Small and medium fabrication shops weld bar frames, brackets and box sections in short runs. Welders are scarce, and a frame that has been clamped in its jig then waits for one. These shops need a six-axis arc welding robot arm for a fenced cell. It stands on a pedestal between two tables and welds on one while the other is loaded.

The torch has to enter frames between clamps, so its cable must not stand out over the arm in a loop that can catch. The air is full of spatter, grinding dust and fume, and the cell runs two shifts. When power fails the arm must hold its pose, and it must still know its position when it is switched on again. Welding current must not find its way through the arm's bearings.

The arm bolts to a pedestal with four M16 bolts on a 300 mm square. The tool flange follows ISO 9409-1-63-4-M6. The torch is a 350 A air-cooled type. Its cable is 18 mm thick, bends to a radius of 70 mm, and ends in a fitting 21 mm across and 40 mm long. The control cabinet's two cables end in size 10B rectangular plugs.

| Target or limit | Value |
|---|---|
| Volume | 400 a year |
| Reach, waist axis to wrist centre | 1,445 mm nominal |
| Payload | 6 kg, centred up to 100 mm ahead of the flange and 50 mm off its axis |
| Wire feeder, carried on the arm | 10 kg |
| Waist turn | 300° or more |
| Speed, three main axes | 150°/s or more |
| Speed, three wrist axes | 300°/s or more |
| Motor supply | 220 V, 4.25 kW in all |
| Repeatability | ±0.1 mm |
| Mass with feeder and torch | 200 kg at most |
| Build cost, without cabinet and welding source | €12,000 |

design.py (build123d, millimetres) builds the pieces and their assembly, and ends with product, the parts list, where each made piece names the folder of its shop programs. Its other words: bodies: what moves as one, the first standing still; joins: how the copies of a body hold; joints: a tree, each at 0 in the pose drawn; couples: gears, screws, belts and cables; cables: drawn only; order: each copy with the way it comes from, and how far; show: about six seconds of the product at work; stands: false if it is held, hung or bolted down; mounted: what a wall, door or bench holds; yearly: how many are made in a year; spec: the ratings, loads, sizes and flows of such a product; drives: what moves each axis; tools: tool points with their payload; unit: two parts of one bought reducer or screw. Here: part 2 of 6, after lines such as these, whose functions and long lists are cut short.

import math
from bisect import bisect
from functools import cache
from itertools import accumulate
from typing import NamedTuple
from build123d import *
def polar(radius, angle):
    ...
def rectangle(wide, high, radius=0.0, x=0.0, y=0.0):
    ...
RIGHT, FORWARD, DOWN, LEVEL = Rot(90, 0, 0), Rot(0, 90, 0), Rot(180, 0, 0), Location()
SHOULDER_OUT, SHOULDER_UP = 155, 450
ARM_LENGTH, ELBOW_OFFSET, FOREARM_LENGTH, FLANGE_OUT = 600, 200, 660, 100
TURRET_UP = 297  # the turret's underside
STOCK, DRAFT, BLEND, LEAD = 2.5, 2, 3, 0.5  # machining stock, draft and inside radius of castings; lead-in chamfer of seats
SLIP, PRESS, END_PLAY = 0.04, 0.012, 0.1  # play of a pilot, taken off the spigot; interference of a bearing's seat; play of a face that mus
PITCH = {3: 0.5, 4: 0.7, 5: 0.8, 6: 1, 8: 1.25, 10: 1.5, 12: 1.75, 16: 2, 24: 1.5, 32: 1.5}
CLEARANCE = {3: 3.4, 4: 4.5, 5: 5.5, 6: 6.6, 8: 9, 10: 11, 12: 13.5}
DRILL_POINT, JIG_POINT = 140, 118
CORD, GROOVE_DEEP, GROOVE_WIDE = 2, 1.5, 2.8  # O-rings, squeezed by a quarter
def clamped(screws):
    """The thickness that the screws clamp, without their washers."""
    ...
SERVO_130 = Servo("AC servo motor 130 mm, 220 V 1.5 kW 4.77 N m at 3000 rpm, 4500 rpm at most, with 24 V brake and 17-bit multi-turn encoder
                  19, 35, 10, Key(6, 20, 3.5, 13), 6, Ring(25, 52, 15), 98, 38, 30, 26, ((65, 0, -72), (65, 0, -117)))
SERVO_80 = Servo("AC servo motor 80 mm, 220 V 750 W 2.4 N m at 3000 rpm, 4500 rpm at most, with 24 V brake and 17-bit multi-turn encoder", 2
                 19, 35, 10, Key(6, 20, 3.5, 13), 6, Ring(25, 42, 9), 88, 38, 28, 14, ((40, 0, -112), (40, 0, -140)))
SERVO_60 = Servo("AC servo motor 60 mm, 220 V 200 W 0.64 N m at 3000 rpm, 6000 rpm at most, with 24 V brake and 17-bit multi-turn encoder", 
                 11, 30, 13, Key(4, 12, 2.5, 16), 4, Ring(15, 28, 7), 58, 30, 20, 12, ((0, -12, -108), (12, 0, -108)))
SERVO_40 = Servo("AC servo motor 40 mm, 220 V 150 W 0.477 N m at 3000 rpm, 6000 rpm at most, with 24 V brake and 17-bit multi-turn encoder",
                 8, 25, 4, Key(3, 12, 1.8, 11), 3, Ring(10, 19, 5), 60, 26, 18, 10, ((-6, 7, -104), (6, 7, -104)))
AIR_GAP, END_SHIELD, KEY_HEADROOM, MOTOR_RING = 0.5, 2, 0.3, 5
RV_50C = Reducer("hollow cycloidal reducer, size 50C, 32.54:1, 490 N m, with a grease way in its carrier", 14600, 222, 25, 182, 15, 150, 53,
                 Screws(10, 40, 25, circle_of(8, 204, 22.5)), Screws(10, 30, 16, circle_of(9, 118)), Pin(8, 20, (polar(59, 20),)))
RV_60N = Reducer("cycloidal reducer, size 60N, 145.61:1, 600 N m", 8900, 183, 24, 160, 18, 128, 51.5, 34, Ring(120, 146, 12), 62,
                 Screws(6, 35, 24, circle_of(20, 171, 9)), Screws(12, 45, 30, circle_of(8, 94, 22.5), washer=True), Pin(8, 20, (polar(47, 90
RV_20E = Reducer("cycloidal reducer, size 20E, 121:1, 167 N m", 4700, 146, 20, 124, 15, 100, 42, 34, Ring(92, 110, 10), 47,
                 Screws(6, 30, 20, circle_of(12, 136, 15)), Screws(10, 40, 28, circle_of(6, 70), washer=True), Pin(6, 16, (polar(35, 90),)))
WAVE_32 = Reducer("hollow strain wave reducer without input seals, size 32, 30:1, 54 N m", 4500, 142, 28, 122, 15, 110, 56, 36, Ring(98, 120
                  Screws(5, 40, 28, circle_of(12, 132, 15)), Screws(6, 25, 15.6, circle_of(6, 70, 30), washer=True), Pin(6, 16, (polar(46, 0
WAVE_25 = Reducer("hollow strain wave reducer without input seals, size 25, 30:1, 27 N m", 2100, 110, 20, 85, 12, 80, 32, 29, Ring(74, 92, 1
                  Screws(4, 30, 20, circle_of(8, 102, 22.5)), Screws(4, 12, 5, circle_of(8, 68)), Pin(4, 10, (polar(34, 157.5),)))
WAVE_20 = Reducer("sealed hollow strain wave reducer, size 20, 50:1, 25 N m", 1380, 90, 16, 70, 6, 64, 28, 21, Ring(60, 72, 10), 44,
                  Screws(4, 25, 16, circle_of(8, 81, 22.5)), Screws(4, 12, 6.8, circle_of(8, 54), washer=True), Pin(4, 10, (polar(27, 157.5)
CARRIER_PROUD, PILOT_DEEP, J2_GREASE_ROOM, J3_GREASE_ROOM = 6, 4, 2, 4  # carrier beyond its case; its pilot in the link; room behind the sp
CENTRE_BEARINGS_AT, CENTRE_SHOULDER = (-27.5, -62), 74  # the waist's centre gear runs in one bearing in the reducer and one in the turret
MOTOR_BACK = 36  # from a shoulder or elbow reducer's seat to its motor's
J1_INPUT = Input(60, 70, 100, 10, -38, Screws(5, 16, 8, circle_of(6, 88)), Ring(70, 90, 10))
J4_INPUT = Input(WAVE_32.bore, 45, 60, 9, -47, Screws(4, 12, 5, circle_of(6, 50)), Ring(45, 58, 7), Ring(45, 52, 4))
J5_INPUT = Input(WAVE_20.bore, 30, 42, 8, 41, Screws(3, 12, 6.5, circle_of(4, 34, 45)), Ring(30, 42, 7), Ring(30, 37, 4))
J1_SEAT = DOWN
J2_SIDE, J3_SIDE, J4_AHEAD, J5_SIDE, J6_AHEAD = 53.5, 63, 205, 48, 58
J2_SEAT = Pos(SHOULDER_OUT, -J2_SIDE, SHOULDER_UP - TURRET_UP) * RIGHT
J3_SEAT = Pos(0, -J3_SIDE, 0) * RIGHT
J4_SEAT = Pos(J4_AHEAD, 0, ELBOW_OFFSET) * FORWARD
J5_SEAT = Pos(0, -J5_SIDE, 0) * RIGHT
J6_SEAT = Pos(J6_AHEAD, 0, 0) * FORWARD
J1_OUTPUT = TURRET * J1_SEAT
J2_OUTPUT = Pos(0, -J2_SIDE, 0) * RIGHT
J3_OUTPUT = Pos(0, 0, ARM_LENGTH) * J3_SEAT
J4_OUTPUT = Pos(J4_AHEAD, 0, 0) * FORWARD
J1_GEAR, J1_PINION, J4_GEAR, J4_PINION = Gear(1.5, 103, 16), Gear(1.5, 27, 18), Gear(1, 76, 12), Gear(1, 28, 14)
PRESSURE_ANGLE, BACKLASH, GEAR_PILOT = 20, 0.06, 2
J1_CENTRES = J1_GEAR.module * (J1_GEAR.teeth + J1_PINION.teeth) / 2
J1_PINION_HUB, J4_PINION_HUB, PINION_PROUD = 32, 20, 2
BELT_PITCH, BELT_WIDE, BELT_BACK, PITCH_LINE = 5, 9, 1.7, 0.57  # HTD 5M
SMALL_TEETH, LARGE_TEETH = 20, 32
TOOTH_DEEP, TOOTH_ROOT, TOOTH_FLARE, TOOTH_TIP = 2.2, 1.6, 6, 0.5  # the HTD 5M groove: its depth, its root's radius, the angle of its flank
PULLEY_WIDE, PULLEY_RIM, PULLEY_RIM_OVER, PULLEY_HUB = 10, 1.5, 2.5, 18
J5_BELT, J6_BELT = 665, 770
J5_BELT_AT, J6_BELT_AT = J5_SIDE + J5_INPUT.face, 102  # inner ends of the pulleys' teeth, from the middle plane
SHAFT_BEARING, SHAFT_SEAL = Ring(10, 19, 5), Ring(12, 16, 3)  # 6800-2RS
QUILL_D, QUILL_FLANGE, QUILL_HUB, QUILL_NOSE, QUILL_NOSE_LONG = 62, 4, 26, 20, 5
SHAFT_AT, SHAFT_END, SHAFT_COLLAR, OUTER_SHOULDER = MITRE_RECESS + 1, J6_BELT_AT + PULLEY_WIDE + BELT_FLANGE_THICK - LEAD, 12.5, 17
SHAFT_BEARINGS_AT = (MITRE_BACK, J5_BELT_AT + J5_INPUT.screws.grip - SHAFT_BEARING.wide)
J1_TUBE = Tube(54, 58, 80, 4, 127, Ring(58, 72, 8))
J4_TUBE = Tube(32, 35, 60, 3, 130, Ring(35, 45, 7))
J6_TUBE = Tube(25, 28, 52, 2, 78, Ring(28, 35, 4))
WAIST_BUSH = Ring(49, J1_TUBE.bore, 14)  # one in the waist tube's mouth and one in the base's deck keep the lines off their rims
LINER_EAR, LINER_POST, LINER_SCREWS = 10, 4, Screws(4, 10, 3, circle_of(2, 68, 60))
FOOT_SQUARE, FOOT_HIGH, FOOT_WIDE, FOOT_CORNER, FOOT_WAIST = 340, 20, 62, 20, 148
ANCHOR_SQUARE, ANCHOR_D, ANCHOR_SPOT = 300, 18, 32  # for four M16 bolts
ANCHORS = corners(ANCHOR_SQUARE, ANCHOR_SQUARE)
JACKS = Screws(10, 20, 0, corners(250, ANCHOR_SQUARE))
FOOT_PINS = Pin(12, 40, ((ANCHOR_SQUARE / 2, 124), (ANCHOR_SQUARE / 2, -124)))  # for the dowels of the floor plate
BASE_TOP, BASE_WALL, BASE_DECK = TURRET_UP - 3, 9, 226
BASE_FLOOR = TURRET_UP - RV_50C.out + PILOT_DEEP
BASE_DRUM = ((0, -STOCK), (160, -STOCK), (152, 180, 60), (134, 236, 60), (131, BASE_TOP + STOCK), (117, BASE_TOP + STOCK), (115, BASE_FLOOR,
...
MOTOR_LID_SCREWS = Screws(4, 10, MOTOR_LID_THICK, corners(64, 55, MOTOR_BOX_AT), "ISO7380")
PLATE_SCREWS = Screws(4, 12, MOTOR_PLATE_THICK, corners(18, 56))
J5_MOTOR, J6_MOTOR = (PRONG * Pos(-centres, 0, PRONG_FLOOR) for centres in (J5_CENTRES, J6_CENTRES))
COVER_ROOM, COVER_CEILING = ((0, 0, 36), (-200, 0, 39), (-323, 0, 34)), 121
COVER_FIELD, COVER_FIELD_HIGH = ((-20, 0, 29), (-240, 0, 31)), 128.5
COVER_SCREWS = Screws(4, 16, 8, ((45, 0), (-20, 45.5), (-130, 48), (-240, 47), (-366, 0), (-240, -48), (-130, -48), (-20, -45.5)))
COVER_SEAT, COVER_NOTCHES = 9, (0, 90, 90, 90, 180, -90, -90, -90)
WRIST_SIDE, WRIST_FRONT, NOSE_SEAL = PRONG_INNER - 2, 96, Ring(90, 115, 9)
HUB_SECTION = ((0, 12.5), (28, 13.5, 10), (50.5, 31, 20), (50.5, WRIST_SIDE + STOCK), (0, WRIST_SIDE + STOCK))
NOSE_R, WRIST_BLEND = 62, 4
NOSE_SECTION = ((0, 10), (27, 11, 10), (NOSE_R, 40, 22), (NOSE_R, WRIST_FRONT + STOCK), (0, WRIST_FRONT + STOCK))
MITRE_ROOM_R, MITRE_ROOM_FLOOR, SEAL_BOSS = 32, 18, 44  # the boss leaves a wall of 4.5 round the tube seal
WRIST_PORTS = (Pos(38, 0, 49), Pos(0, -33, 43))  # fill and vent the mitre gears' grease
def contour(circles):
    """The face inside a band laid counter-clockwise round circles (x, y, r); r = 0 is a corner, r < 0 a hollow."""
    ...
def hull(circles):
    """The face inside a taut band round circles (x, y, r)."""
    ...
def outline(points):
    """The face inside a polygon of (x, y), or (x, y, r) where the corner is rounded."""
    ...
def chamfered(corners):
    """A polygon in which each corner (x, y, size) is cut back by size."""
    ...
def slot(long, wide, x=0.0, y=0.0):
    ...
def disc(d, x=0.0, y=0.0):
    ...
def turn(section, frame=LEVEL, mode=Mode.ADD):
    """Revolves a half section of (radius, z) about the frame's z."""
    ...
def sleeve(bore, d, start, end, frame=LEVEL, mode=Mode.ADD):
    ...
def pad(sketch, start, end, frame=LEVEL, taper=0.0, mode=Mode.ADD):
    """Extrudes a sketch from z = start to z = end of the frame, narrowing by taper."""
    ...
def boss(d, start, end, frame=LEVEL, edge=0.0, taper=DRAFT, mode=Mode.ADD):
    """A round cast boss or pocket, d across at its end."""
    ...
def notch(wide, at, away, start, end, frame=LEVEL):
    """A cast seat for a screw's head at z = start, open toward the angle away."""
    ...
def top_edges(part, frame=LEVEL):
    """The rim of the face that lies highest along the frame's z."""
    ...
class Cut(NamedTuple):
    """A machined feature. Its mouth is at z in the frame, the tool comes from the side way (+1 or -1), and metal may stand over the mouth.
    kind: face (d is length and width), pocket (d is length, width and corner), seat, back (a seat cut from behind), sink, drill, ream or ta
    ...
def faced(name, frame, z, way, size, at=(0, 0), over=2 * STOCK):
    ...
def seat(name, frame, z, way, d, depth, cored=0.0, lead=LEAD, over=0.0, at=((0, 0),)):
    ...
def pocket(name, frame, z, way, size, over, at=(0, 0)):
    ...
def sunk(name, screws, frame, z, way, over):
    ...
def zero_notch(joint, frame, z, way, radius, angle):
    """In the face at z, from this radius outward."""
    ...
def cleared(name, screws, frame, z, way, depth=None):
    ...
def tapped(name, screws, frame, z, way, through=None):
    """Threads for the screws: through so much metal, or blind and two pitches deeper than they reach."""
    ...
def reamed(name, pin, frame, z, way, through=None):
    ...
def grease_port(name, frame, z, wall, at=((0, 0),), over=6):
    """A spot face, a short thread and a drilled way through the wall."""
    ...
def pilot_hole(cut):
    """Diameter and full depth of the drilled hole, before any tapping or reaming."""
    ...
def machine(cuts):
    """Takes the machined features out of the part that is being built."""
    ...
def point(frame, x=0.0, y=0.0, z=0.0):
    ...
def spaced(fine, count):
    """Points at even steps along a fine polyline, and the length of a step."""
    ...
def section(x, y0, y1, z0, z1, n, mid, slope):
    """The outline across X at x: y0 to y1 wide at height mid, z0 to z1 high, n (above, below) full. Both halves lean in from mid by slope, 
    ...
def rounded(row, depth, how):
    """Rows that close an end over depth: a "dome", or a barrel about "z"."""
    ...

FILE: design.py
def even(rows):
    """Rows at even steps, on curves that pass through the given ones and never overshoot them."""
    flat = [(*r[:5], *(r[5] if isinstance(r[5], tuple) else (r[5], r[5])), r[6]) for r in rows]
    steps = [math.hypot(b[0] - a[0], max(abs(v - u) for u, v in zip(a[1:5], b[1:5]))) for a, b in zip(flat, flat[1:])]
    rates = [[(v - u) / h for u, v in zip(a, b)] for a, b, h in zip(flat, flat[1:], steps)]
    slopes = [rates[0], *([2 * p * q / (p + q) if p * q > 0 else 0 for p, q in zip(a, b)] for a, b in zip(rates, rates[1:])), rates[-1]]
    out, count = [], min(max(round(sum(steps) / 15), 20), 40)
    for i in range(count):
        s, k = i * sum(steps) / (count - 1), 0
        while k < len(steps) - 1 and s > steps[k]:
            s, k = s - steps[k], k + 1
        t, h = s / steps[k], steps[k]
        r = [(1 + 2 * t) * (1 - t) ** 2 * a + t * (1 - t) ** 2 * h * p + t * t * (3 - 2 * t) * b + t * t * (t - 1) * h * q for a, b, p, q in zip(flat[k], flat[k + 1], slopes[k], slopes[k + 1])]
        out.append((*r[:5], (r[5], r[6]), r[7]))
    return out


def limb(rows, start, end, frame):
    """A smooth solid along the frame's x through rows (x, y0, y1, z0, z1, n, mid), each end closed by (depth, how)."""
    rows = even([*rounded(rows[0], *start), *rows[1:-1], *rounded(rows[-1], -end[0], end[1])[::-1]])
    near = [(rows[max(k - 1, 0)], rows[min(k + 1, len(rows) - 1)]) for k in range(len(rows))]
    steep = [min(math.hypot(1, max(abs(b[1] - a[1]), abs(b[2] - a[2])) / (b[0] - a[0])), 4) for a, b in near]
    return Solid.make_loft([frame * section(*r, math.tan(math.radians(DRAFT)) * s) for r, s in zip(rows, steep)])


def inside(rows, wall, start, end):
    """The rows of the room in a limb, from x = start to x = end."""
    rows = [r for r in even(rows) if start + 3 * wall < r[0] < end - 3 * wall]
    rows = [(start, *rows[0][1:]), *rows[1:-1], (end, *rows[-1][1:])]
    return [(x, y0 + wall, y1 - wall, z0 + wall, z1 - wall, n, mid) for x, y0, y1, z0, z1, n, mid in rows]


def pear(x, low, radius, waist, centre):
    """The outline across X of a barrel at height centre that runs down into a neck, which ends at low."""
    fine = []
    for k in range(401):
        z = (centre + radius + low) / 2 + (centre + radius - low) / 2 * math.cos(k * math.pi / 400)
        barrel = math.sqrt(max(radius ** 2 - (z - centre) ** 2, 0))
        foot = min(0.8 * waist, centre - low)
        neck = waist * (barrel / radius if z > centre else max(1 - (max(low + foot - z, 0) / foot) ** 2.4, 0) ** (1 / 2.4))
        fine.append(Vector(x, (barrel ** 8 + neck ** 8) ** (1 / 8) if 0 < k < 400 else 0, z))
    points, step = spaced(fine, 16)
    return Wire([Edge.make_spline([Vector(x, side * p.Y, p.Z) for p in points], [Vector(0, side * step, 0), Vector(0, -side * step, 0)], parameters=list(range(17)), scale=False) for side in (1, -1)])


# ---------------------------------------------------------------- sheet metal
class Panel(NamedTuple):
    """A flat of a sheet piece. windows: faces cut out of it; taps: Screws that go into it; flanges: (start, end, angle, radius, Panel).
    A flange hangs on the edge from start to end with the panel on its right; its own x runs along that edge and y away from the bend."""
    shape: Face
    windows: tuple = ()
    taps: tuple = ()
    flanges: tuple = ()


def holes_for(screws, x=0.0, y=0.0):
    return tuple(disc(CLEARANCE[screws.m], x + u, y + v) for u, v in screws.at)


def edge_frame(start, end):
    return Pos(*start) * Rot(0, 0, math.degrees(math.atan2(end[1] - start[1], end[0] - start[0])))


def past_bend(angle, radius, thick):
    """From the edge where a bend starts to the flange's own frame."""
    axis = thick + radius if angle > 0 else -radius
    return Pos(0, 0, axis) * Rot(angle, 0, 0) * Pos(0, 0, -axis)


def fold(panel, thick, frame=LEVEL):
    """Adds a panel, its bends and its flanges to the part that is being built."""
    holes = [*panel.windows, *(disc(screws.m, x, y) for screws in panel.taps for x, y in screws.at)]
    pad(panel.shape.cut(*holes) if holes else panel.shape, 0, thick, frame)
    for start, end, angle, radius, flange in panel.flanges:
        edge = frame * edge_frame(start, end)
        cut_edge = edge * RIGHT * outline(((0, 0), (math.dist(start, end), 0), (math.dist(start, end), thick), (0, thick)))
        axis = Axis((0, 0, thick + radius if angle > 0 else -radius), (angle, 0, 0)).located(edge)
        revolve(cut_edge, axis, abs(angle))
        fold(flange, thick, edge * past_bend(angle, radius, thick))


# ---------------------------------------------------------------- teeth
def spur_gaps(gear):
    """The gaps between involute teeth; one tooth is centred on +x."""
    pitch, pressure, step = gear.module * gear.teeth / 2, math.radians(PRESSURE_ANGLE), 360 / gear.teeth
    base, radii = pitch * math.cos(pressure), (pitch - 1.25 * gear.module, pitch, pitch + 1.1 * gear.module)

    def half_gap(r):
        slant = math.acos(min(base / r, 1))
        return math.degrees((math.pi * gear.module / 2 + BACKLASH) / (2 * pitch) - math.tan(pressure) + pressure + math.tan(slant) - slant)

    right, left = ([polar(r, side * half_gap(r)) for r in radii] for side in (-1, 1))
    gap = Face(Wire([Edge.make_three_point_arc(*right), Edge.make_line(right[-1], left[-1]), Edge.make_three_point_arc(*left[::-1]), Edge.make_line(left[0], right[0])]))
    return [Rot(0, 0, (k + 0.5) * step) * gap for k in range(gear.teeth)]


def pulley_d(teeth):
    return teeth * BELT_PITCH / math.pi - 2 * PITCH_LINE


def pulley_gap(teeth):
    """The groove of an HTD pulley that lies on +x. Its tips run out just over the rim."""
    rim, flare = pulley_d(teeth) / 2 + SLIP / 2, math.radians(TOOTH_FLARE)
    root = pulley_d(teeth) / 2 - TOOTH_DEEP + TOOTH_ROOT
    half = TOOTH_FLARE + math.degrees(math.asin((TOOTH_ROOT + TOOTH_TIP - root * math.sin(flare)) / (rim - TOOTH_TIP)))
    right, left = ([(*point(Rot(0, 0, side * half), x, side * y)[:2], r) for x, y, r in ((rim - TOOTH_TIP, 0, -TOOTH_TIP), (rim, 0.1, 0), (rim + TOOTH_DEEP, 0.1, 0))] for side in (-1, 1))
    return contour(((root, 0, TOOTH_ROOT), *right, *left[::-1]))


def pulley_gaps(teeth):
    gap = pulley_gap(teeth)
    return [Rot(0, 0, 360 * k / teeth) * gap for k in range(teeth)]


# ================================================================ castings
# Each is its skin, less the rooms that cores leave, less its machined features.
@cache
def base_skin():
    with BuildPart() as box:
        pad(outline(rectangle(BOX_BACK, BOX_WIDE, BOX_EDGE, -BOX_BACK / 2 - 2 * STOCK)), -STOCK, BOX_HIGH, taper=DRAFT * 0.6)
        fillet(top_edges(box), BOX_EDGE / 2)
    with BuildPart() as lug:
        pad(outline(STOP_LUG), BOX_HIGH - BASE_WALL, STOP_LUG_TOP, taper=DRAFT * 0.6)
        fillet(top_edges(lug), 3)
    with BuildPart() as inlet:
        pad(outline(J1_GREASE_PAD), *J1_GREASE_PAD_Z, J1_INLET_SIDE, taper=DRAFT * 0.6)
        fillet(top_edges(inlet), 3)
    tip, ear = FOOT_SQUARE / 2, FOOT_SQUARE / 2 - FOOT_WIDE
    foot = ((FOOT_WAIST, ear - FOOT_CORNER, FOOT_CORNER), (tip, ear, BOX_EDGE), (tip, tip, FOOT_CORNER), (ear, tip, BOX_EDGE), (ear - FOOT_CORNER, FOOT_WAIST, FOOT_CORNER))
    with BuildPart() as base:
        turn(BASE_DRUM)
        add(box.part)
        fillet([e for e in base.edges(Select.NEW) if e.center().Z > 0], 6)
        add(lug.part)
        fillet(base.edges(Select.NEW), BLEND)
        add(inlet.part)
        pad(outline([(*point(Rot(0, 0, 90 * k), x, y)[:2], r) for k in range(4) for x, y, r in foot]), -STOCK, FOOT_HIGH + 2, taper=DRAFT)
    return base.part


@cache
def base_room():
    with BuildPart() as room:
        pad(outline(rectangle(*BOX_ROOM)), -BOX_RIM, -BOX_BACK / 1.5, PANEL)
        fillet(top_edges(room, PANEL), 4)
        pad(outline(rectangle(*BOX_WINDOW)), 4 * STOCK, -BOX_RIM, PANEL)
        turn(BASE_ROOM)
    return room.part


BASE_FIXTURE = (Cut("drains", "drill", LEVEL, BASE_FLOOR, 1, FIXTURE_HOLE, BASE_FLOOR - BASE_DECK + 1, BASE_DRAINS),)
BASE_CUTS = (
    faced("mounting face", LEVEL, 0, -1, (2 * BOX_BACK + 20, FOOT_SQUARE + 10)),
    Cut("anchor bolts", "drill", LEVEL, 0, -1, ANCHOR_D, FOOT_HIGH + 2, ANCHORS),
    tapped("jacking screws", JACKS, LEVEL, 0, -1, FOOT_HIGH + 2),
    reamed("floor plate's dowels", FOOT_PINS, LEVEL, 0, -1, FOOT_HIGH + 2),
    Cut("earth screw's seat", "sink", LEVEL, BOND_SEAT, -1, BOND_SPOT, 0, BOND_SCREW.at, 3),
    sunk("seats of the carrier screws", RV_50C.output_screws, J1_OUTPUT, RV_50C.out + RV_50C.output_screws.grip, 1, 3),
    faced("rim", LEVEL, BASE_TOP, 1, (2 * TURRET_R + 20, 2 * TURRET_R + 20)),
    zero_notch("waist", LEVEL, BASE_TOP, 1, TURRET_R - 4, 270),
    seat("carrier pilot", J1_OUTPUT, RV_50C.out - PILOT_DEEP, -1, RV_50C.output, PILOT_DEEP),
    seat("guide tube's recess", J1_OUTPUT, RV_50C.out, -1, J1_TUBE.flange, J1_TUBE.flange_high),
    seat("cable way", J1_OUTPUT, RV_50C.out + J1_TUBE.flange_high, -1, WAIST_BUSH.d, BASE_FLOOR - PILOT_DEEP - J1_TUBE.flange_high - BASE_DECK + 1),
    cleared("carrier screws", RV_50C.output_screws, J1_OUTPUT, RV_50C.out, -1),
    reamed("carrier dowel", RV_50C.dowel, J1_OUTPUT, RV_50C.out, -1),
    Cut("grease way's O-ring", "sink", J1_OUTPUT, RV_50C.out + GROOVE_DEEP, -1, J1_GREASE_RING + 2 * CORD, 0, J1_INLET_AT, GROOVE_DEEP),
    Cut("grease way", "drill", J1_OUTPUT, RV_50C.out, -1, J1_GREASE_WAY, TURRET_UP - RV_50C.out - J1_GREASE_UP, J1_INLET_AT, blind=True),
    Cut("seats of the anchor bolts", "sink", LEVEL, FOOT_HIGH, 1, ANCHOR_SPOT, 0, ANCHORS, 3),
)
PANEL_FACE, PANEL_THREADS = faced("panel face", PANEL, 0, 1, (BOX_WIDE + 10, BOX_HIGH + 30), over=3 * STOCK), tapped("panel screws", PANEL_SCREWS, PANEL, 0, 1)
BOND_THREAD = tapped("earth screw", BOND_SCREW, LEVEL, BOND_SEAT, -1)
INLET_THREAD = tapped("waist's grease nipple", GREASE_THREAD, J1_INLET, 0, 1)
INLET_WAY = Cut("grease way", "drill", J1_INLET, 0, 1, pilot_hole(INLET_THREAD)[0], round(math.hypot(*point(J1_INLET)[:2])) - J1_GREASE_R + 1, blind=True, point=JIG_POINT)


def make_base():
    with BuildPart() as base:
        add(base_skin())
        add(base_room(), mode=Mode.SUBTRACT)
        machine((*BASE_FIXTURE, *BASE_CUTS, PANEL_FACE, PANEL_THREADS, BOND_THREAD, INLET_THREAD, INLET_WAY))
    return base.part


TOWER_MOUTH, SHOULDER_FLOOR = TOWER_FACE - J2_SIDE, RV_60N.spigot_high + J2_GREASE_ROOM


def motor_pad_corners(grow):
    reach = MOTOR_PAD / 2 - MOTOR_PAD_CORNER
    return [(*point(J1_MOTOR, reach, y)[:2], MOTOR_PAD_CORNER + grow) for y in (reach, -reach)]


@cache
def turret_skin():
    lean, top, foot = math.tan(math.radians(DRAFT * 0.6)), TOWER_UP + TOWER_R, TURRET_PLATE - 2 * TURRET_EDGE
    with BuildPart() as tower:
        spread = TOWER_R + (TOWER_UP - foot) * lean
        pad(contour(((0, 0, TOWER_R), (-spread, foot - TOWER_UP, 0), (spread, foot - TOWER_UP, 0))), -2 * J2_SIDE, 2 * J2_SIDE, J2_SEAT)
        right, left, flare = -TOWER_FACE - 1.5, TOWER_LEFT + 1.5, (top - foot) * lean
        pad(outline(((right, top + 1), (right - flare, foot), (left + flare, foot), (left, top + 1))), 0, 2 * SHOULDER_OUT, Rot(90, 90, 0), mode=Mode.INTERSECT)
        fillet([e for e in tower.edges() if e.center().Z > foot + 1 and abs(e.tangent_at(0.5).Y) < 0.5], TOWER_EDGE)
    with BuildPart() as deck:
        pad(hull(((0, 0, DECK_R), *motor_pad_corners(3))), foot, TURRET_DECK + STOCK, taper=DRAFT)
        fillet(top_edges(deck), TURRET_EDGE)
    with BuildPart() as turret:
        pad(hull(((0, 0, TURRET_R), *TURRET_NOSE, *motor_pad_corners(3 * TURRET_EDGE))), -STOCK, TURRET_PLATE, taper=DRAFT)
        fillet(top_edges(turret), TURRET_EDGE / 2)
        add(deck.part)
        fillet(turret.edges(Select.NEW), TURRET_EDGE)
        add(tower.part)
        fillet(turret.edges(Select.NEW), BLEND)
        boss(VENT_BOSS, -VENT_BOSS, 2, VENT)
        boss(EYE_BOSS, -VENT_BOSS, 2, EYE)
        boss(J2_BUFFER_D - 4, -STOCK, 2, J2_BUFFERS[1])
    return turret.part


@cache
def nose_room():
    with BuildPart() as room:
        pad(hull(NOSE_POCKET), -STOCK, NOSE_POCKET_DEEP, taper=DRAFT)
        fillet(top_edges(room), TURRET_EDGE)
        sleeve(0, RV_60N.flange + 2 * TOWER_WALL, -J2_SIDE, J2_SIDE, J2_SEAT, mode=Mode.SUBTRACT)
    return room.part


@cache
def gear_room():
    with BuildPart() as room:
        turn(GEAR_ROOM)
        boss(PINION_ROOM, -STOCK, TURRET_DECK - PINION_FLOOR, J1_MOTOR, edge=5)
    return room.part


@cache
def shoulder_room():
    flange, spigot, floor = RV_60N.flange / 2 + 1 - STOCK, RV_60N.spigot / 2 - STOCK, STOCK - SHOULDER_FLOOR
    with BuildPart() as room:
        turn(((0, J2_SIDE), (flange, J2_SIDE), (flange, STOCK, 2), (spigot, STOCK), (spigot, floor, 3), (0, floor)), J2_SEAT)
    return room.part


TURRET_CUTS = (
    faced("underside", J1_SEAT, 0, 1, (2 * (SHOULDER_OUT + 2 * TOWER_R), 4 * J1_CENTRES)),
    zero_notch("waist", LEVEL, 0, -1, TURRET_R - 4, 270),
    seat("waist reducer's pilot", J1_SEAT, 0, 1, RV_50C.spigot, RV_50C.spigot_high + 1, cored=RV_50C.spigot - 8, lead=1),
    tapped("waist reducer's screws", RV_50C.flange_screws, J1_SEAT, 0, 1),
    seat("centre bearing's seat", LEVEL, GEAR_CEILING, -1, J1_INPUT.bearing.d, -CENTRE_BEARINGS_AT[1] - GEAR_CEILING + LEAD),
    seat("waist stop's seat", LEVEL, 0, -1, STOP_PIN_D, STOP_PIN_SUNK, at=(J1_STOP,)),
    cleared("waist stop's screw", STOP_SCREW, Pos(*J1_STOP), STOP_PIN_SUNK, -1, TURRET_PLATE - STOP_PIN_SUNK),
    Cut("fixture screws", "drill", LEVEL, 0, -1, FIXTURE_HOLE, TURRET_PLATE + 4, TURRET_HOLES),
    faced("deck", Rot(0, 0, 90), TURRET_DECK, 1, (4 * J1_CENTRES, 2 * DECK_R), (0, DECK_R - DECK_FRONT)),
    faced("waist motor's pad", LEVEL, TURRET_DECK, 1, (2 * DECK_R + 20, 2 * J1_CENTRES), (0, J1_CENTRES - 4)),
    seat("waist motor's pilot", J1_MOTOR, 0, -1, SERVO_130.pilot, SERVO_130.pilot_high + 1, cored=PINION_ROOM),
    seat("well under the waist pinion", J1_MOTOR, TURRET_DECK - PINION_FLOOR, -1, PINION_WELL, PINION_FLOOR - PINION_WELL_FLOOR, lead=0, over=STOCK + 0.5),
    seat("tube seal's seat", LEVEL, TURRET_DECK, 1, J1_TUBE.seal.d, J1_TUBE.seal.wide),
    seat("guide tube's way", LEVEL, TURRET_DECK - J1_TUBE.seal.wide, 1, J1_TUBE.d + 4, TURRET_DECK - J1_TUBE.seal.wide - GEAR_CEILING + 1, lead=0),
    tapped("waist motor's screws", SERVO_130.screws, J1_MOTOR, 0, -1),
    tapped("bracket screws", BRACKET_SCREWS, LEVEL, TURRET_DECK, 1),
    tapped("clamp's screws", CLAMP_SCREWS, LEVEL, TURRET_DECK, 1),
    Cut("front buffer's seat", "sink", J2_BUFFERS[1], 0, 1, J2_BUFFER_D, 0, over=3),
    *(tapped("shoulder buffer", BUFFER_STUD, place, 0, 1) for place in J2_BUFFERS),
    Cut("eyebolt's seat", "sink", EYE, 0, 1, EYE_BOSS + 2, 0, over=3),
    Cut("eyebolt", "tap", EYE, 0, 1, EYE_THREAD.m, EYE_THREAD.length + 3, blind=True),
    tapped("waist's vent", GREASE_THREAD, Pos(*J1_VENT), TURRET_DECK, 1, TURRET_DECK - GEAR_CEILING + 0.5),
    *grease_port("shoulder's vent", VENT, 0, 46),
    faced("arm side", J2_SEAT, TOWER_MOUTH, 1, (2 * (SHOULDER_OUT + TOWER_R), 2 * TOWER_UP), (0, TURRET_PLATE + 2), over=4 * STOCK),
    pocket("nose's relief", J2_SEAT, NOSE_RELIEF_SIDE - J2_SIDE, 1, NOSE_RELIEF, 14, NOSE_RELIEF_AT),
    seat("shoulder reducer's recess", J2_SEAT, TOWER_MOUTH, 1, RV_60N.flange + 2, TOWER_MOUTH, cored=RV_60N.spigot - 2 * STOCK, lead=1),
    seat("shoulder motor's pilot", J2_SEAT, -SHOULDER_FLOOR, 1, SERVO_130.pilot, MOTOR_BACK - SHOULDER_FLOOR + 3 * STOCK, lead=0, over=STOCK + 0.5),
    seat("shoulder reducer's pilot", J2_SEAT, 0, 1, RV_60N.spigot, SHOULDER_FLOOR, cored=SERVO_130.pilot, lead=1),
    tapped("shoulder reducer's screws", RV_60N.flange_screws, J2_SEAT, 0, 1),
    zero_notch("shoulder", J2_SEAT, TOWER_MOUTH, 1, RV_60N.flange / 2 + 4, 0),
    faced("motor side", J2_SEAT, -MOTOR_BACK, -1, (2 * TOWER_R + 20, 2 * TOWER_UP), (0, TURRET_DECK + 2 * TURRET_EDGE), over=4 * STOCK),
    seat("mouth of the shoulder motor's pilot", J2_SEAT, -MOTOR_BACK, -1, SERVO_130.pilot + 2 * LEAD, 1, cored=SERVO_130.pilot),
    tapped("shoulder motor's screws", SERVO_130.screws, J2_SEAT, -MOTOR_BACK, -1),
)


def make_turret():
    with BuildPart() as turret:
        add(turret_skin())
        add([gear_room(), shoulder_room(), nose_room()], mode=Mode.SUBTRACT)
        machine(TURRET_CUTS)
    return turret.part


def arm_port(along):
    """On the arm's middle line, with z to its rear."""
    return ALONG_ARM * Pos(along, SHOULDER_HUB / 2, ARM_PARTING) * Rot(-90, 0, 0)


def stop_lug(size, start, side, end, frame):
    """A lug drawn from the parting at z = start to z = end, which has this size at z = side."""
    grow = 2 * abs(side - start) * math.tan(math.radians(DRAFT))
    with BuildPart() as lug:
        pad(outline(rectangle(size[0] + grow, size[1] + grow, 2 * BLEND + grow / 2)), start, end, frame, taper=DRAFT)
        fillet(top_edges(lug, frame * (LEVEL if end > start else DOWN)), BLEND)
    return lug.part


@cache
def arm_skin():
    lug = stop_lug((J3_LUG[0], J3_LUG[1] + 2 * STOCK), ARM_PARTING, J3_LUG_END, J3_LUG_END, J3_LUG_AT)
    with BuildPart() as arm:
        add(limb(ARM_ROWS, (SHOULDER_HUB, "z"), (ELBOW_HUB, "z"), ALONG_ARM))
        for along, d, room in ((0, SHOULDER_BOSS, SHOULDER_POCKET), (ARM_LENGTH, ELBOW_BOSS, ELBOW_POCKET)):
            boss(d, ARM_PARTING - 8, ARM_FACE - STOCK, ALONG_ARM * Pos(along, 0))
            fillet(arm.edges(Select.NEW), BLEND)
            boss(room, CLIP_FACE, POCKET_FLOOR, ALONG_ARM * Pos(along, 0), edge=4, mode=Mode.SUBTRACT)
        add(lug)
        fillet(arm.edges(Select.NEW), BLEND)
        for at in (CLIP_AT, *ARM_BOND.at):
            boss(CLIP_BOSS, CLIP_FACE - 10, CLIP_FACE + STOCK, ALONG_ARM * Pos(*at), taper=30)
        turn(((0, ARM_LUG_END), (ARM_LUG_D / 2, ARM_LUG_END, 4), (ARM_LUG_D / 2 + 3, ARM_PARTING), (ARM_LUG_D / 4, ARM_PARTING + 22), (0, ARM_PARTING + 22)), ARM_LUG)
    return arm.part


@cache
def arm_room():
    with BuildPart() as room:
        add(limb(inside(ARM_ROWS, ARM_WALL, *ARM_HOLLOW), (2 * ARM_WALL, "dome"), (2 * ARM_WALL, "dome"), ALONG_ARM))
        sleeve(0, ARM_LUG_D + ARM_WALL, ARM_LUG_END, CLIP_FACE, ARM_LUG, Mode.SUBTRACT)
        pad(outline(rectangle(2 * J3_LUG[0], 2 * J3_LUG[1] + 2 * ARM_WALL, ARM_WALL, J3_LUG[0] / 2 - ARM_WALL, -J3_LUG[1] / 2)), J3_LUG_END, CLIP_FACE, J3_LUG_AT, mode=Mode.SUBTRACT)
        for along in ARM_PORTS:
            pad(slot(*ARM_PORT), 0, SHOULDER_HUB, arm_port(along))
    return room.part


def hub_cuts(joint, reducer, frame):
    heads = reducer.out + reducer.output_screws.grip
    return (
        seat(f"{joint} carrier's pilot", frame, reducer.out - PILOT_DEEP, -1, reducer.output, PILOT_DEEP),
        cleared(f"{joint} carrier's screws", reducer.output_screws, frame, reducer.out, -1, POCKET_FLOOR - ARM_FACE - PILOT_DEEP),
        reamed(f"{joint} dowel", reducer.dowel, frame, reducer.out, -1, POCKET_FLOOR - ARM_FACE - PILOT_DEEP),
        sunk(f"seats of the {joint} screws", reducer.output_screws, frame, reducer.out + clamped(reducer.output_screws), 1, 14),
        *grease_port(f"{joint}'s grease nipple", frame, heads + 3, reducer.output_screws.grip + 4)[:2],
    )


def hub_fixture(reducer, frame):
    """The grease way, wide at its inner end: the casting is screwed down through it."""
    face = reducer.out - PILOT_DEEP - STOCK
    return Cut("grease way", "drill", frame, face, -1, GREASE_WAY[0], POCKET_FLOOR - ARM_FACE + STOCK), Cut("grease chamber", "drill", frame, face, -1, *GREASE_WAY[1:], blind=True, point=JIG_POINT)


ARM_FIXTURE = (*hub_fixture(RV_60N, J2_OUTPUT), *hub_fixture(RV_20E, J3_OUTPUT))
ARM_CUTS = (
    seat("shoulder face", J2_OUTPUT, ARM_FACE - J2_SIDE, -1, SHOULDER_BOSS + 2, 0, lead=0, over=STOCK + 0.5),
    seat("elbow face", J3_OUTPUT, ARM_FACE - J3_SIDE, -1, ELBOW_BOSS + 2, 0, lead=0, over=STOCK + 0.5),
    seat("lug's end", ARM_LUG, ARM_LUG_END, -1, ARM_LUG_D, 0, lead=0, over=2 * STOCK + ARM_LUG_END - J3_LUG_END),
    *(pocket("flank of the elbow's lug", J3_LUG_AT, J3_LUG_ROOT, -1, (J3_LUG[0] + 24, 20, 9), J3_LUG_ROOT - J3_LUG_END + 1, (0, side * (J3_LUG[1] / 2 + 10))) for side in (1, -1)),
    *hub_cuts("shoulder", RV_60N, J2_OUTPUT),
    *hub_cuts("elbow", RV_20E, J3_OUTPUT),
    zero_notch("shoulder", J2_OUTPUT, ARM_FACE - J2_SIDE, -1, SHOULDER_BOSS / 2 - 5, 0),
    zero_notch("elbow", J3_OUTPUT, ARM_FACE - J3_SIDE, -1, ELBOW_BOSS / 2 - 5, 110),
    *(tapped("elbow buffer", BUFFER_STUD, place, 0, 1) for place in J3_BUFFERS),
    seat("hub cover's seat", J3_OUTPUT, HUB_COVER_AT - J3_SIDE, 1, HUB_COVER_D + 1, 0, cored=ELBOW_POCKET, lead=0, over=7),
    tapped("hub cover's screws", HUB_COVER_SCREWS, J3_OUTPUT, HUB_COVER_AT - J3_SIDE, 1),
    seat("shoulder cover's seat", J2_OUTPUT, HUB_COVER_AT - J2_SIDE, 1, SHOULDER_COVER_D + 1, 0, cored=SHOULDER_POCKET, lead=0, over=10),
    tapped("shoulder cover's screws", SHOULDER_COVER_SCREWS, J2_OUTPUT, HUB_COVER_AT - J2_SIDE, 1),
    Cut("seats of the clip and the earth screw", "sink", ALONG_ARM, CLIP_FACE, 1, CLIP_BOSS + 6, 0, (CLIP_AT, *ARM_BOND.at), 3),
    tapped("clip's screw", CLIP_SCREW, ALONG_ARM * Pos(*CLIP_AT), CLIP_FACE, 1),
    tapped("earth screw", ARM_BOND, ALONG_ARM, CLIP_FACE, 1, ARM_BOND.length + 4),
)


def make_lower_arm():
    with BuildPart() as arm:
        add(arm_skin())
        add(arm_room(), mode=Mode.SUBTRACT)
        machine(ARM_FIXTURE + ARM_CUTS)
    return arm.part


@cache
def elbow_skin():
    lean, right, left = math.tan(math.radians(DRAFT)), J3_SIDE + STOCK, -J3_BARREL_LEFT
    lugs = [stop_lug(STOP_LUG_SIZE, 0, J3_BUFFER_SIDE, STOP_SIDE, place) for place in J3_STOPS]
    lugs[0] += stop_lug(STOP_LUG_SIZE, 0, -J3_BUFFER_SIDE, -STOP_LUG_BACK, J3_STOPS[0])
    with BuildPart() as elbow:
        add(Solid.make_loft([pear(*row, ELBOW_OFFSET) for row in ELBOW_ROWS]))
        for lug in lugs:
            add(lug)
            fillet(elbow.edges(Select.NEW), BLEND)
        turn(((0, right), (J3_BARREL_R - right * lean, right), (J3_BARREL_R, 0), (J3_BARREL_R + left * lean, left, 5), (0, left)), RIGHT)
        for side in (1, -1):
            pad(outline(SHELF_PAD), 0, side * SHELF_PAD_SIDE, RIGHT, taper=DRAFT)
            boss(GREASE_BOSS, side * (ROLL_R - 8), side * GREASE_SIDE + max(2 * side, 0), RIGHT * Pos(*J4_GREASE), taper=20)
        pad(outline(rectangle(*CONDUIT_PAD)), STOCK, -CONDUIT_WALL, CONDUIT_SEAT, taper=-DRAFT)
        boss(HOSE_BOSS, -HOSE_WALL, STOCK, HOSE_SEAT, taper=4 * DRAFT)
        boss(J3_LEADS_BOSS, -J3_LEADS_WALL, STOCK, J3_LEADS_SEAT, taper=4 * DRAFT)
        boss(RV_20E.spigot - 2 * STOCK - 2, right, J3_SIDE - RV_20E.spigot_high - J3_GREASE_ROOM, RIGHT, edge=3, mode=Mode.SUBTRACT)
    return elbow.part

@cache
def elbow_room():
    """The wiring room: behind the bulkhead and down the neck."""
    with BuildPart() as room:
        add(Solid.make_loft([pear(*row, ELBOW_OFFSET) for row in ELBOW_ROOM_ROWS]))
        pad(hull(REAR_OPENING), -2 * STOCK, REAR_RIM + 1, REAR_FACE)
    return room.part


@cache
def elbow_motor_room():
    with BuildPart() as room:
        boss(J3_MOTOR_ROOM, -J3_BARREL_LEFT - 1, J3_SIDE - MOTOR_BACK - STOCK, RIGHT, edge=3, taper=0)
    return room.part


@cache
def roll_room():
    spigot, flange = WAVE_32.spigot / 2 - STOCK, WAVE_32.flange / 2 - STOCK
    start, end = J4_ROOM_ROWS[-1][0] - J4_AHEAD - 1, ELBOW_FRONT - J4_AHEAD + 2 * STOCK
    with BuildPart() as room:
        add(Solid.make_loft([pear(*row, ELBOW_OFFSET) for row in J4_ROOM_ROWS]))
        turn(((0, start), (spigot, start), (spigot, STOCK), (flange, STOCK, 2), (flange, end), (0, end)), J4_SEAT)
    return room.part


ROLL_MOUTH, BULKHEAD_FRONT = ELBOW_FRONT - J4_AHEAD, J4_MOTOR_AT + BULKHEAD - J4_AHEAD
ELBOW_CUTS = (
    seat("elbow reducer's seat", J3_SEAT, 0, 1, 2 * J3_BARREL_R - 2, 0, cored=RV_20E.spigot - 8, lead=0, over=STOCK + 0.5),
    seat("elbow reducer's pilot", J3_SEAT, 0, 1, RV_20E.spigot, RV_20E.spigot_high + 1, cored=RV_20E.spigot - 10, lead=1),
    tapped("elbow reducer's screws", RV_20E.flange_screws, J3_SEAT, 0, 1),
    zero_notch("elbow", J3_SEAT, 0, 1, RV_20E.flange / 2, 110),
    pocket("flange gland's seat", CONDUIT_SEAT, 0, 1, (CONDUIT_PAD[0] + 3, CONDUIT_PAD[1] + 3, CONDUIT_PAD[2]), STOCK + 0.5),
    seat("conduit's way", CONDUIT_SEAT, 0, 1, FLANGE_GLAND_HOLE, CONDUIT_WALL + 4),
    tapped("flange gland's screws", FLANGE_GLAND_SCREWS, CONDUIT_SEAT, 0, 1),
    seat("gland's seat", HOSE_SEAT, 0, 1, HOSE_BOSS + 4, 0, lead=0, over=STOCK + 0.5),
    Cut("gland", "tap", HOSE_SEAT, 0, 1, GLAND_THREAD, HOSE_WALL),
    seat("welding line's way", HOSE_SEAT, 0, 1, GLAND_THREAD - PITCH[GLAND_THREAD], HOSE_WALL + 4, lead=0),
    seat("lead plug's seat", J3_LEADS_SEAT, 0, 1, J3_LEADS_BOSS + 4, 0, lead=0, over=STOCK + 0.5),
    seat("leads' way", J3_LEADS_SEAT, 0, 1, LEAD_HOLE, J3_LEADS_WALL + 4),
    Cut("roll's grease nipple", "sink", RIGHT, GREASE_SIDE, 1, GREASE_SPOT, 0, (J4_GREASE,), 2 * STOCK),
    tapped("roll's grease nipple", GREASE_THREAD, RIGHT * Pos(*J4_GREASE), GREASE_SIDE, 1, 12),
    seat("elbow motor's pilot", J3_SEAT, -RV_20E.spigot_high - J3_GREASE_ROOM, 1, SERVO_80.pilot, MOTOR_BACK - RV_20E.spigot_high - J3_GREASE_ROOM + STOCK + 0.5),
    Cut("elbow motor's seat", "back", J3_MOTOR, 0, -1, J3_MOTOR_ROOM - 14, 0, over=STOCK + 0.5, cored=SERVO_80.pilot),
    faced("front face", J4_SEAT, ROLL_MOUTH, 1, (2 * ROLL_R + 10, 2 * ROLL_R + 10)),
    zero_notch("roll", J4_SEAT, ROLL_MOUTH, 1, ROLL_R - 4.5, 90),
    seat("roll reducer's recess", J4_SEAT, ROLL_MOUTH, 1, WAVE_32.flange + 2, ROLL_MOUTH, cored=WAVE_32.spigot - 2 * STOCK),
    seat("roll reducer's pilot", J4_SEAT, 0, 1, WAVE_32.spigot, WAVE_32.spigot_high + 1, cored=WAVE_32.spigot - 2 * STOCK, lead=1),
    seat("tube seal's seat", J4_SEAT, BULKHEAD_FRONT, 1, J4_TUBE.seal.d, J4_TUBE.seal.wide),
    seat("guide tube's way", J4_SEAT, BULKHEAD_FRONT - J4_TUBE.seal.wide, 1, J4_TUBE.d + 3, BULKHEAD - J4_TUBE.seal.wide + STOCK + 0.5, lead=0),
    tapped("roll reducer's screws", WAVE_32.flange_screws, J4_SEAT, 0, 1),
    faced("rear face", REAR_FACE * Rot(0, 0, 90), 0, -1, (2 * ROLL_R + 10, 2 * ROLL_R + 60)),
    faced("shelf's pad", SHELF_FACE, 0, -1, (2 * SHELF_PAD_SIDE, 2 * SHELF_PAD_SIDE + 10)),
    pocket("roll motor's seat", J4_MOTOR, 0, -1, J4_MOTOR_SEAT, STOCK + 0.5),
    seat("roll motor's pilot", J4_MOTOR, 0, -1, SERVO_60.pilot, SERVO_60.pilot_high + 0.5),
    Cut("roll pinion's way", "sink", J4_MOTOR, BULKHEAD + 1, -1, J4_PINION_HOLE, 0, over=BULKHEAD),
    tapped("cap screws", CAP_SCREWS, REAR_FACE, 0, -1),
    tapped("shelf screws", SHELF_SCREWS, SHELF_FACE, 0, -1),
    *grease_port("elbow's vent", J3_GREASE, 0, 24, over=10),
)
ELBOW_DEEP_HOLES = (
    tapped("roll motor's screws", SERVO_60.screws, J4_MOTOR, 0, -1),
    tapped("plug block's screws", BLOCK_SCREWS, ELBOW_BLOCK, 0, 1),
    tapped("elbow motor's screws", SERVO_80.screws, J3_MOTOR, 0, -1),
    tapped("roll's vent", GREASE_THREAD, RIGHT * Pos(*J4_GREASE) * DOWN, GREASE_SIDE, 1, 12),
)


def make_elbow_housing():
    with BuildPart() as elbow:
        add(elbow_skin())
        add([elbow_room(), elbow_motor_room(), roll_room()], mode=Mode.SUBTRACT)
        machine(ELBOW_CUTS + ELBOW_DEEP_HOLES)
    return elbow.part


@cache
def cap_skin():
    with BuildPart() as cap:
        add(Solid.make_loft([pear(*row, 0) for row in CAP_ROWS]))
        for at, away in zip(CAP_SCREWS.at, CAP_NOTCHES):
            notch(CAP_SEAT, at, away, -CAP_SCREWS.grip, -CAP_LENGTH, FORWARD)
    return cap.part


@cache
def cap_room():
    with BuildPart() as room:
        add(Solid.make_loft([pear(x + (1 if x > 0 else -x * CAP_WALL / CAP_LENGTH), low + CAP_WALL + 1, r - CAP_WALL - 1, waist - CAP_WALL, 0) for x, low, r, waist in CAP_ROWS]))
        for at in CAP_SCREWS.at:
            boss(CAP_BOSS, -CAP_LENGTH, 2 * STOCK, FORWARD * Pos(*at), mode=Mode.SUBTRACT)
    return room.part


CAP_CUTS = (
    faced("joint face", FORWARD, 0, 1, (3 * ROLL_R, 2 * ROLL_R + 10)),
    cleared("screws", CAP_SCREWS, FORWARD, 0, 1, CAP_SCREWS.grip + 1),
    seat("torch cable's way", FORWARD, CAP_WALL - CAP_LENGTH, 1, CAP_HOLE, CAP_WALL + 1, lead=0),
)


def make_elbow_cap():
    with BuildPart() as cap:
        add(cap_skin())
        add(cap_room(), mode=Mode.SUBTRACT)
        machine(CAP_CUTS)
    return cap.part


@cache
def forearm_skin():
    with BuildPart() as box:
        pad(outline(rectangle(MOTOR_BOX[0] + 4, MOTOR_BOX[1] + 4, MOTOR_BOX[2] + 2, MOTOR_BOX_AT)), PRONG_INNER, -MOTOR_BOX_LEFT - STOCK, PRONG, taper=DRAFT * 0.55)
        fillet(top_edges(box, PRONG * DOWN), MOTOR_BOX_EDGE / 2)
    with BuildPart() as fairing:
        pad(hull(FAIRING), PRONG_INNER, -FAIRING_LEFT, PRONG, taper=DRAFT * 0.6)
        fillet(top_edges(fairing, PRONG * DOWN), 2 * MOTOR_BOX_EDGE)
    with BuildPart() as cheek:
        pad(hull(CHEEK), *CHEEK_SIDES, RIGHT)
        fillet(cheek.edges().filter_by(Plane.XZ), 12)
    with BuildPart() as forearm:
        add(limb(PRONG_ROWS, (PRONG_ROOT, "z"), (PRONG_TIP, "z"), PRONG))
        split(bisect_by=Plane(PRONG * Pos(0, 0, PRONG_JOINT + STOCK)), keep=Keep.BOTTOM)
        boss(TIP_BOSS, PRONG_FLOOR, PRONG_INNER - STOCK, PRONG)
        add(box.part)
        fillet(forearm.edges(Select.NEW), BLEND)
        add(cheek.part)
        add(fairing.part)
        turn(ROOT_SECTION, FORWARD)
    return forearm.part


@cache
def belt_room():
    """The belts' channel, the hollow of the prong and the motors' box."""
    with BuildPart() as room:
        add(limb(inside(PRONG_ROWS, PRONG_WALL, *PRONG_HOLLOW), (PRONG_WALL * 2, "dome"), (PRONG_WALL * 2, "dome"), PRONG))
        pad(hull([(x, y, r - 4) for x, y, r in CHANNEL]), 0, PRONG_JOINT, PRONG, mode=Mode.INTERSECT)
        pad(hull(CHANNEL), PRONG_FLOOR + STOCK, COVER_FIELD_HIGH, PRONG)
        pad(outline(rectangle(*MOTOR_ROOM, MOTOR_BOX_AT)), PRONG_JOINT, -MOTOR_BOX_LEFT - 2 * STOCK, PRONG)
        sleeve(0, LEAD_HOLE, 0, PRONG_ROOT, PRONG * Pos(MOTOR_BOX_AT, 0, LEAD_HOLE_SIDE) * RIGHT)
    return room.part


@cache
def root_room():
    with BuildPart() as room:
        sleeve(0, WAVE_32.output - 2 * STOCK, ROOT_BACK - 2 * STOCK, J4_AHEAD + WAVE_32.out - STOCK, FORWARD)
        sleeve(0, ROOT_BORE - 2 * STOCK, ROOT_BACK, ROOT_FRONT, FORWARD)
        sleeve(0, ROOT_SPOT + 1, ROOT_FLOOR + 2, CHEEK[2][0], FORWARD)
    return room.part


ROOT_MOUTH = ROOT_BACK - J4_AHEAD
FOREARM_FIXTURE = tuple(Cut("drains", "drill", RIGHT, side * CHEEK_SIDES[1], side, FIXTURE_HOLE, CHEEK_SIDES[1] - ROOT_SPOT / 3, ROOT_DRAINS) for side in (1, -1))
FOREARM_CUTS = (
    faced("rear face", J4_OUTPUT, ROOT_MOUTH, -1, (2 * ROLL_R + 10, 2 * ROLL_R + 10)),
    zero_notch("roll", J4_OUTPUT, ROOT_MOUTH, -1, ROLL_R - 4.5, 90),
    seat("roll output's pilot", J4_OUTPUT, ROOT_MOUTH, -1, WAVE_32.output, WAVE_32.out - ROOT_MOUTH, cored=ROOT_BORE - 2 * STOCK, lead=1),
    seat("guide tube's recess", J4_OUTPUT, WAVE_32.out, -1, J4_TUBE.flange, J4_TUBE.flange_high, cored=ROOT_BORE - 2 * STOCK),
    seat("cable way", J4_OUTPUT, WAVE_32.out + J4_TUBE.flange_high, -1, ROOT_BORE, WAVE_32.output_screws.grip, cored=ROOT_BORE - 2 * STOCK),
    Cut("seat of the roll screws", "back", FORWARD, ROOT_FLOOR, 1, ROOT_SPOT, 0, over=3, cored=ROOT_BORE),
    cleared("roll screws", WAVE_32.output_screws, J4_OUTPUT, WAVE_32.out, -1),
    tapped("liner's screws", LINER_SCREWS, J4_OUTPUT, WAVE_32.out, -1, clamped(WAVE_32.output_screws)),
    reamed("roll dowel", WAVE_32.dowel, J4_OUTPUT, WAVE_32.out, -1),
    faced("cover's face", PRONG, PRONG_JOINT, 1, (2 * J6_BELT, 4 * PRONG_TIP)),
    pocket("motor plates' seat", PRONG, PRONG_FLOOR, 1, MOTOR_SEAT, STOCK + 0.5, (MOTOR_BOX_AT, 0)),
    tapped("cover screws", COVER_SCREWS, PRONG, PRONG_JOINT, 1),
    tapped("bend motor's plate", PLATE_SCREWS, J5_MOTOR, 0, 1),
    tapped("twist motor's plate", PLATE_SCREWS, J6_MOTOR, 0, 1),
    seat("tip's face", PRONG, PRONG_INNER, -1, TIP_BOSS + 6, 0, lead=0, over=STOCK + 0.5),
    zero_notch("bend", PRONG, PRONG_INNER, -1, TIP_BOSS / 2 - 4, 135),
    seat("bend output's pilot", PRONG, PRONG_INNER, -1, WAVE_20.output, J5_SIDE + WAVE_20.out - PRONG_INNER),
    seat("bend input's way", J5_OUTPUT, WAVE_20.out, -1, TIP_HOLE, WAVE_20.output_screws.grip + STOCK + 0.5, lead=0),
    Cut("seat of the bend screws", "back", PRONG, PRONG_FLOOR, 1, TIP_SEAT, 0, over=STOCK + 0.5, cored=TIP_HOLE),
    cleared("bend screws", WAVE_20.output_screws, J5_OUTPUT, WAVE_20.out, -1),
    reamed("bend dowel", WAVE_20.dowel, J5_OUTPUT, WAVE_20.out, -1, WAVE_20.output_screws.grip),
    faced("lid's face", PRONG, -MOTOR_BOX_LEFT, -1, (MOTOR_BOX[0] + 4, MOTOR_BOX[1] + 2), (MOTOR_BOX_AT, 0), over=STOCK + 0.5),
    tapped("lid screws", MOTOR_LID_SCREWS, PRONG, -MOTOR_BOX_LEFT, -1),
)


def make_forearm():
    with BuildPart() as forearm:
        add(forearm_skin())
        add(belt_room(), mode=Mode.SUBTRACT)
        add(root_room(), mode=Mode.SUBTRACT)
        machine(FOREARM_FIXTURE + FOREARM_CUTS)
    return forearm.part


@cache
def cover_skin():
    with BuildPart() as cover:
        add(limb(PRONG_ROWS, (PRONG_ROOT, "z"), (PRONG_TIP, "z"), LEVEL))
        split(bisect_by=Plane.XY.offset(PRONG_JOINT - STOCK), keep=Keep.TOP)
        pad(hull(COVER_FIELD), COVER_CEILING + 1, COVER_FIELD_HIGH, taper=45)
        for at, away in zip(COVER_SCREWS.at, COVER_NOTCHES):
            notch(COVER_SEAT, at, away, PRONG_JOINT + COVER_SCREWS.grip, COVER_FIELD_HIGH)
    return cover.part


@cache
def cover_room():
    with BuildPart() as room:
        pad(hull(COVER_ROOM), PRONG_JOINT - STOCK, COVER_CEILING, taper=2 * DRAFT)
        fillet(top_edges(room), 6)
    return room.part


COVER_CUTS = (
    faced("joint face", LEVEL, PRONG_JOINT, -1, (2 * J6_BELT, 4 * PRONG_TIP)),
    cleared("screws", COVER_SCREWS, LEVEL, PRONG_JOINT, -1, COVER_SCREWS.grip + 1),
)


def make_belt_cover():
    with BuildPart() as cover:
        add(cover_skin())
        add(cover_room(), mode=Mode.SUBTRACT)
        machine(COVER_CUTS)
    return cover.part


@cache
def wrist_skin():
    with BuildPart() as wrist:
        turn(HUB_SECTION, RIGHT)
        turn(NOSE_SECTION, FORWARD)
        fillet(wrist.edges(Select.NEW), WRIST_BLEND)
    return wrist.part


@cache
def wrist_room():
    floor, r, spigot = MITRE_ROOM_FLOOR, MITRE_ROOM_R, WAVE_25.spigot / 2 - STOCK
    hub = ((r, J5_SIDE + STOCK), (WAVE_20.flange / 2 - STOCK, J5_SIDE + STOCK, 2.5))
    step = J6_AHEAD - WAVE_25.spigot_high + STOCK
    nose = ((r, step), (spigot, step, 2.5), (spigot, J6_AHEAD + STOCK), (WAVE_25.flange / 2 - STOCK, J6_AHEAD + STOCK, 2.5))
    with BuildPart() as room:
        for frame, steps, end in ((RIGHT, hub, WRIST_SIDE), (FORWARD, nose, WRIST_FRONT)):
            turn(((0, floor), (r - 7, floor, 3), (r, floor + 7, 3), *steps, (steps[-1][0], end + 2 * STOCK), (0, end + 2 * STOCK)), frame)
        turn(((0, NOSE_SECTION[0][1] - 2), (SEAL_BOSS / 2, NOSE_SECTION[0][1] - 2, 2), (SEAL_BOSS / 2, floor, 2), (0, floor)), FORWARD, Mode.SUBTRACT)
    return room.part


WRIST_CUTS = (
    faced("hub's face", RIGHT, WRIST_SIDE, 1, (2 * WAVE_20.flange, 2 * WAVE_20.flange)),
    zero_notch("bend", RIGHT, WRIST_SIDE, 1, TIP_BOSS / 2 - 1, 135 - PRONG_SLANT),
    seat("bend reducer's recess", RIGHT, WRIST_SIDE, 1, WAVE_20.flange + 1, WRIST_SIDE - J5_SIDE, cored=2 * MITRE_ROOM_R),
    seat("bend reducer's pilot", J5_SEAT, 0, 1, WAVE_20.spigot, WAVE_20.spigot_high + QUILL_FLANGE, cored=2 * MITRE_ROOM_R),
    tapped("bend reducer's screws", WAVE_20.flange_screws, J5_SEAT, 0, 1),
    faced("nose", FORWARD, WRIST_FRONT, 1, (2 * WAVE_20.flange, 2 * WAVE_20.flange)),
    zero_notch("twist", FORWARD, WRIST_FRONT, 1, NOSE_R - 2.5, 180),
    seat("nose seal's seat", FORWARD, WRIST_FRONT, 1, NOSE_SEAL.d, NOSE_SEAL.wide, cored=WAVE_25.flange - 2 * STOCK),
    seat("twist reducer's recess", FORWARD, WRIST_FRONT - NOSE_SEAL.wide, 1, WAVE_25.flange + 1, WRIST_FRONT - NOSE_SEAL.wide - J6_AHEAD, cored=2 * MITRE_ROOM_R),
    seat("twist reducer's pilot", J6_SEAT, 0, 1, WAVE_25.spigot, WAVE_25.spigot_high + 0.5, cored=2 * MITRE_ROOM_R),
    seat("tube seal's seat", FORWARD, MITRE_ROOM_FLOOR, 1, J6_TUBE.seal.d, J6_TUBE.seal.wide),
    seat("guide tube's way", FORWARD, MITRE_ROOM_FLOOR - J6_TUBE.seal.wide, 1, J6_TUBE.d + 2, 5, lead=0),
    *(cut for port in WRIST_PORTS for cut in grease_port("mitre gears' grease port", port, 0, port.position.Z - MITRE_ROOM_R + 3, over=13)),
)
WRIST_DEEP_HOLES = (tapped("twist reducer's screws", WAVE_25.flange_screws, J6_SEAT, 0, 1),)


def make_wrist_body():
    with BuildPart() as wrist:
        add(wrist_skin())
        add(wrist_room(), mode=Mode.SUBTRACT)
        machine(WRIST_CUTS + WRIST_DEEP_HOLES)
    return wrist.part


# ================================================================ turned pieces
def gear_section(gear, hub):
    tip, bore, pilot, floor = gear.module * (gear.teeth + 2) / 2, (CENTRE_SHOULDER if hub is J1_INPUT else hub.bore) / 2 + 1, hub.flange / 2, gear.wide - GEAR_PILOT
    heads = floor - hub.screws.grip
    return chamfered(((pilot, 0, LEAD), (tip, 0), (tip, gear.wide), (pilot, gear.wide, LEAD), (pilot, floor), (bore, floor), (bore, heads), (pilot, heads)))


def gear_cuts(gear, hub):
    return (cleared("screws", hub.screws, LEVEL, gear.wide - GEAR_PILOT, 1),)


def ring_gear(gear, hub):
    with BuildPart() as wheel:
        turn(gear_section(gear, hub))
        machine(gear_cuts(gear, hub))
        extrude(spur_gaps(gear), gear.wide, mode=Mode.SUBTRACT)
    return wheel.part


def make_waist_gear():
    return ring_gear(J1_GEAR, J1_INPUT)


def make_roll_gear():
    return ring_gear(J4_GEAR, J4_INPUT)


def pinion_length(servo):
    return servo.shaft_out + PINION_PROUD - servo.shoulder


def keyway_depth(key, shaft):
    """From the axis to the roof of a hub's keyway."""
    return shaft / 2 - key.sunk + key.wide + KEY_HEADROOM


def hub_keyway(key, shaft, start, end):
    pad(outline(rectangle(keyway_depth(key, shaft), key.wide, 0, keyway_depth(key, shaft) / 2)), start, end, mode=Mode.SUBTRACT)


def shaft_keyway(key, shaft):
    return pocket("keyway", FORWARD, shaft / 2 - key.sunk, 1, (key.length, key.wide, key.wide / 2), key.sunk, (-key.start - key.length / 2, 0))


def pinion_section(gear, servo, hub):
    tip, bore, end = gear.module * (gear.teeth + 2) / 2, servo.shaft / 2, pinion_length(servo)
    return chamfered(((bore, 0, LEAD), (tip, 0), (tip, gear.wide), (hub / 2, gear.wide), (hub / 2, end, LEAD), (bore, end, LEAD)))


def pinion(gear, servo, hub):
    with BuildPart() as wheel:
        turn(pinion_section(gear, servo, hub))
        hub_keyway(servo.key, servo.shaft, 0, pinion_length(servo))
        extrude(spur_gaps(gear), gear.wide, mode=Mode.SUBTRACT)
    return wheel.part


def make_waist_pinion():
    return pinion(J1_PINION, SERVO_130, J1_PINION_HUB)


def make_roll_pinion():
    return pinion(J4_PINION, SERVO_60, J4_PINION_HUB)


SMALL_TIP, LARGE_TIP = pulley_d(SMALL_TEETH) / 2, pulley_d(LARGE_TEETH) / 2
MOTOR_SHOULDER = PRONG_FLOOR + SERVO_40.shoulder
HUB_START, HUB_END = MOTOR_SHOULDER - J5_BELT_AT, J6_BELT_AT + PULLEY_WIDE - MOTOR_SHOULDER  # one end stops on the bend motor's shoulder, the other on the twist motor's
TWIST_HUB_START = SHAFT_BEARINGS_AT[1] + SHAFT_BEARING.wide - J6_BELT_AT
BEARING_SEAT, BEARING_FLOOR = (SHAFT_BEARING.d - PRESS) / 2, SHAFT_BEARINGS_AT[1] - J5_BELT_AT
SMALL_PULLEY = chamfered(((SERVO_40.shaft / 2, HUB_START, LEAD / 2), (PULLEY_HUB / 2, HUB_START, LEAD), (PULLEY_HUB / 2, 0), (SMALL_TIP, 0, LEAD), (SMALL_TIP, PULLEY_WIDE), (SMALL_TIP + PULLEY_RIM_OVER, PULLEY_WIDE),
                          (SMALL_TIP + PULLEY_RIM_OVER, PULLEY_WIDE + PULLEY_RIM), (PULLEY_HUB / 2, PULLEY_WIDE + PULLEY_RIM), (PULLEY_HUB / 2, HUB_END, LEAD), (SERVO_40.shaft / 2, HUB_END, LEAD / 2)))
LARGE_RIM = ((LARGE_TIP + PULLEY_RIM_OVER, -PULLEY_RIM), (LARGE_TIP + PULLEY_RIM_OVER, 0), (LARGE_TIP, 0), (LARGE_TIP, PULLEY_WIDE, LEAD))
LARGE_PULLEY = chamfered(((OUTER_SHOULDER / 2, 0), (J5_INPUT.flange / 2, 0), (J5_INPUT.flange / 2, -PULLEY_RIM, LEAD), *LARGE_RIM, (J5_INPUT.flange / 2 - LEAD, PULLEY_WIDE),
                          (J5_INPUT.flange / 2 - LEAD, J5_INPUT.screws.grip), (BEARING_SEAT, J5_INPUT.screws.grip, LEAD), (BEARING_SEAT, BEARING_FLOOR - END_PLAY), (OUTER_SHOULDER / 2, BEARING_FLOOR - END_PLAY)))
LARGE_PULLEY_CUTS = (cleared("screws", J5_INPUT.screws, LEVEL, J5_INPUT.screws.grip, 1),)
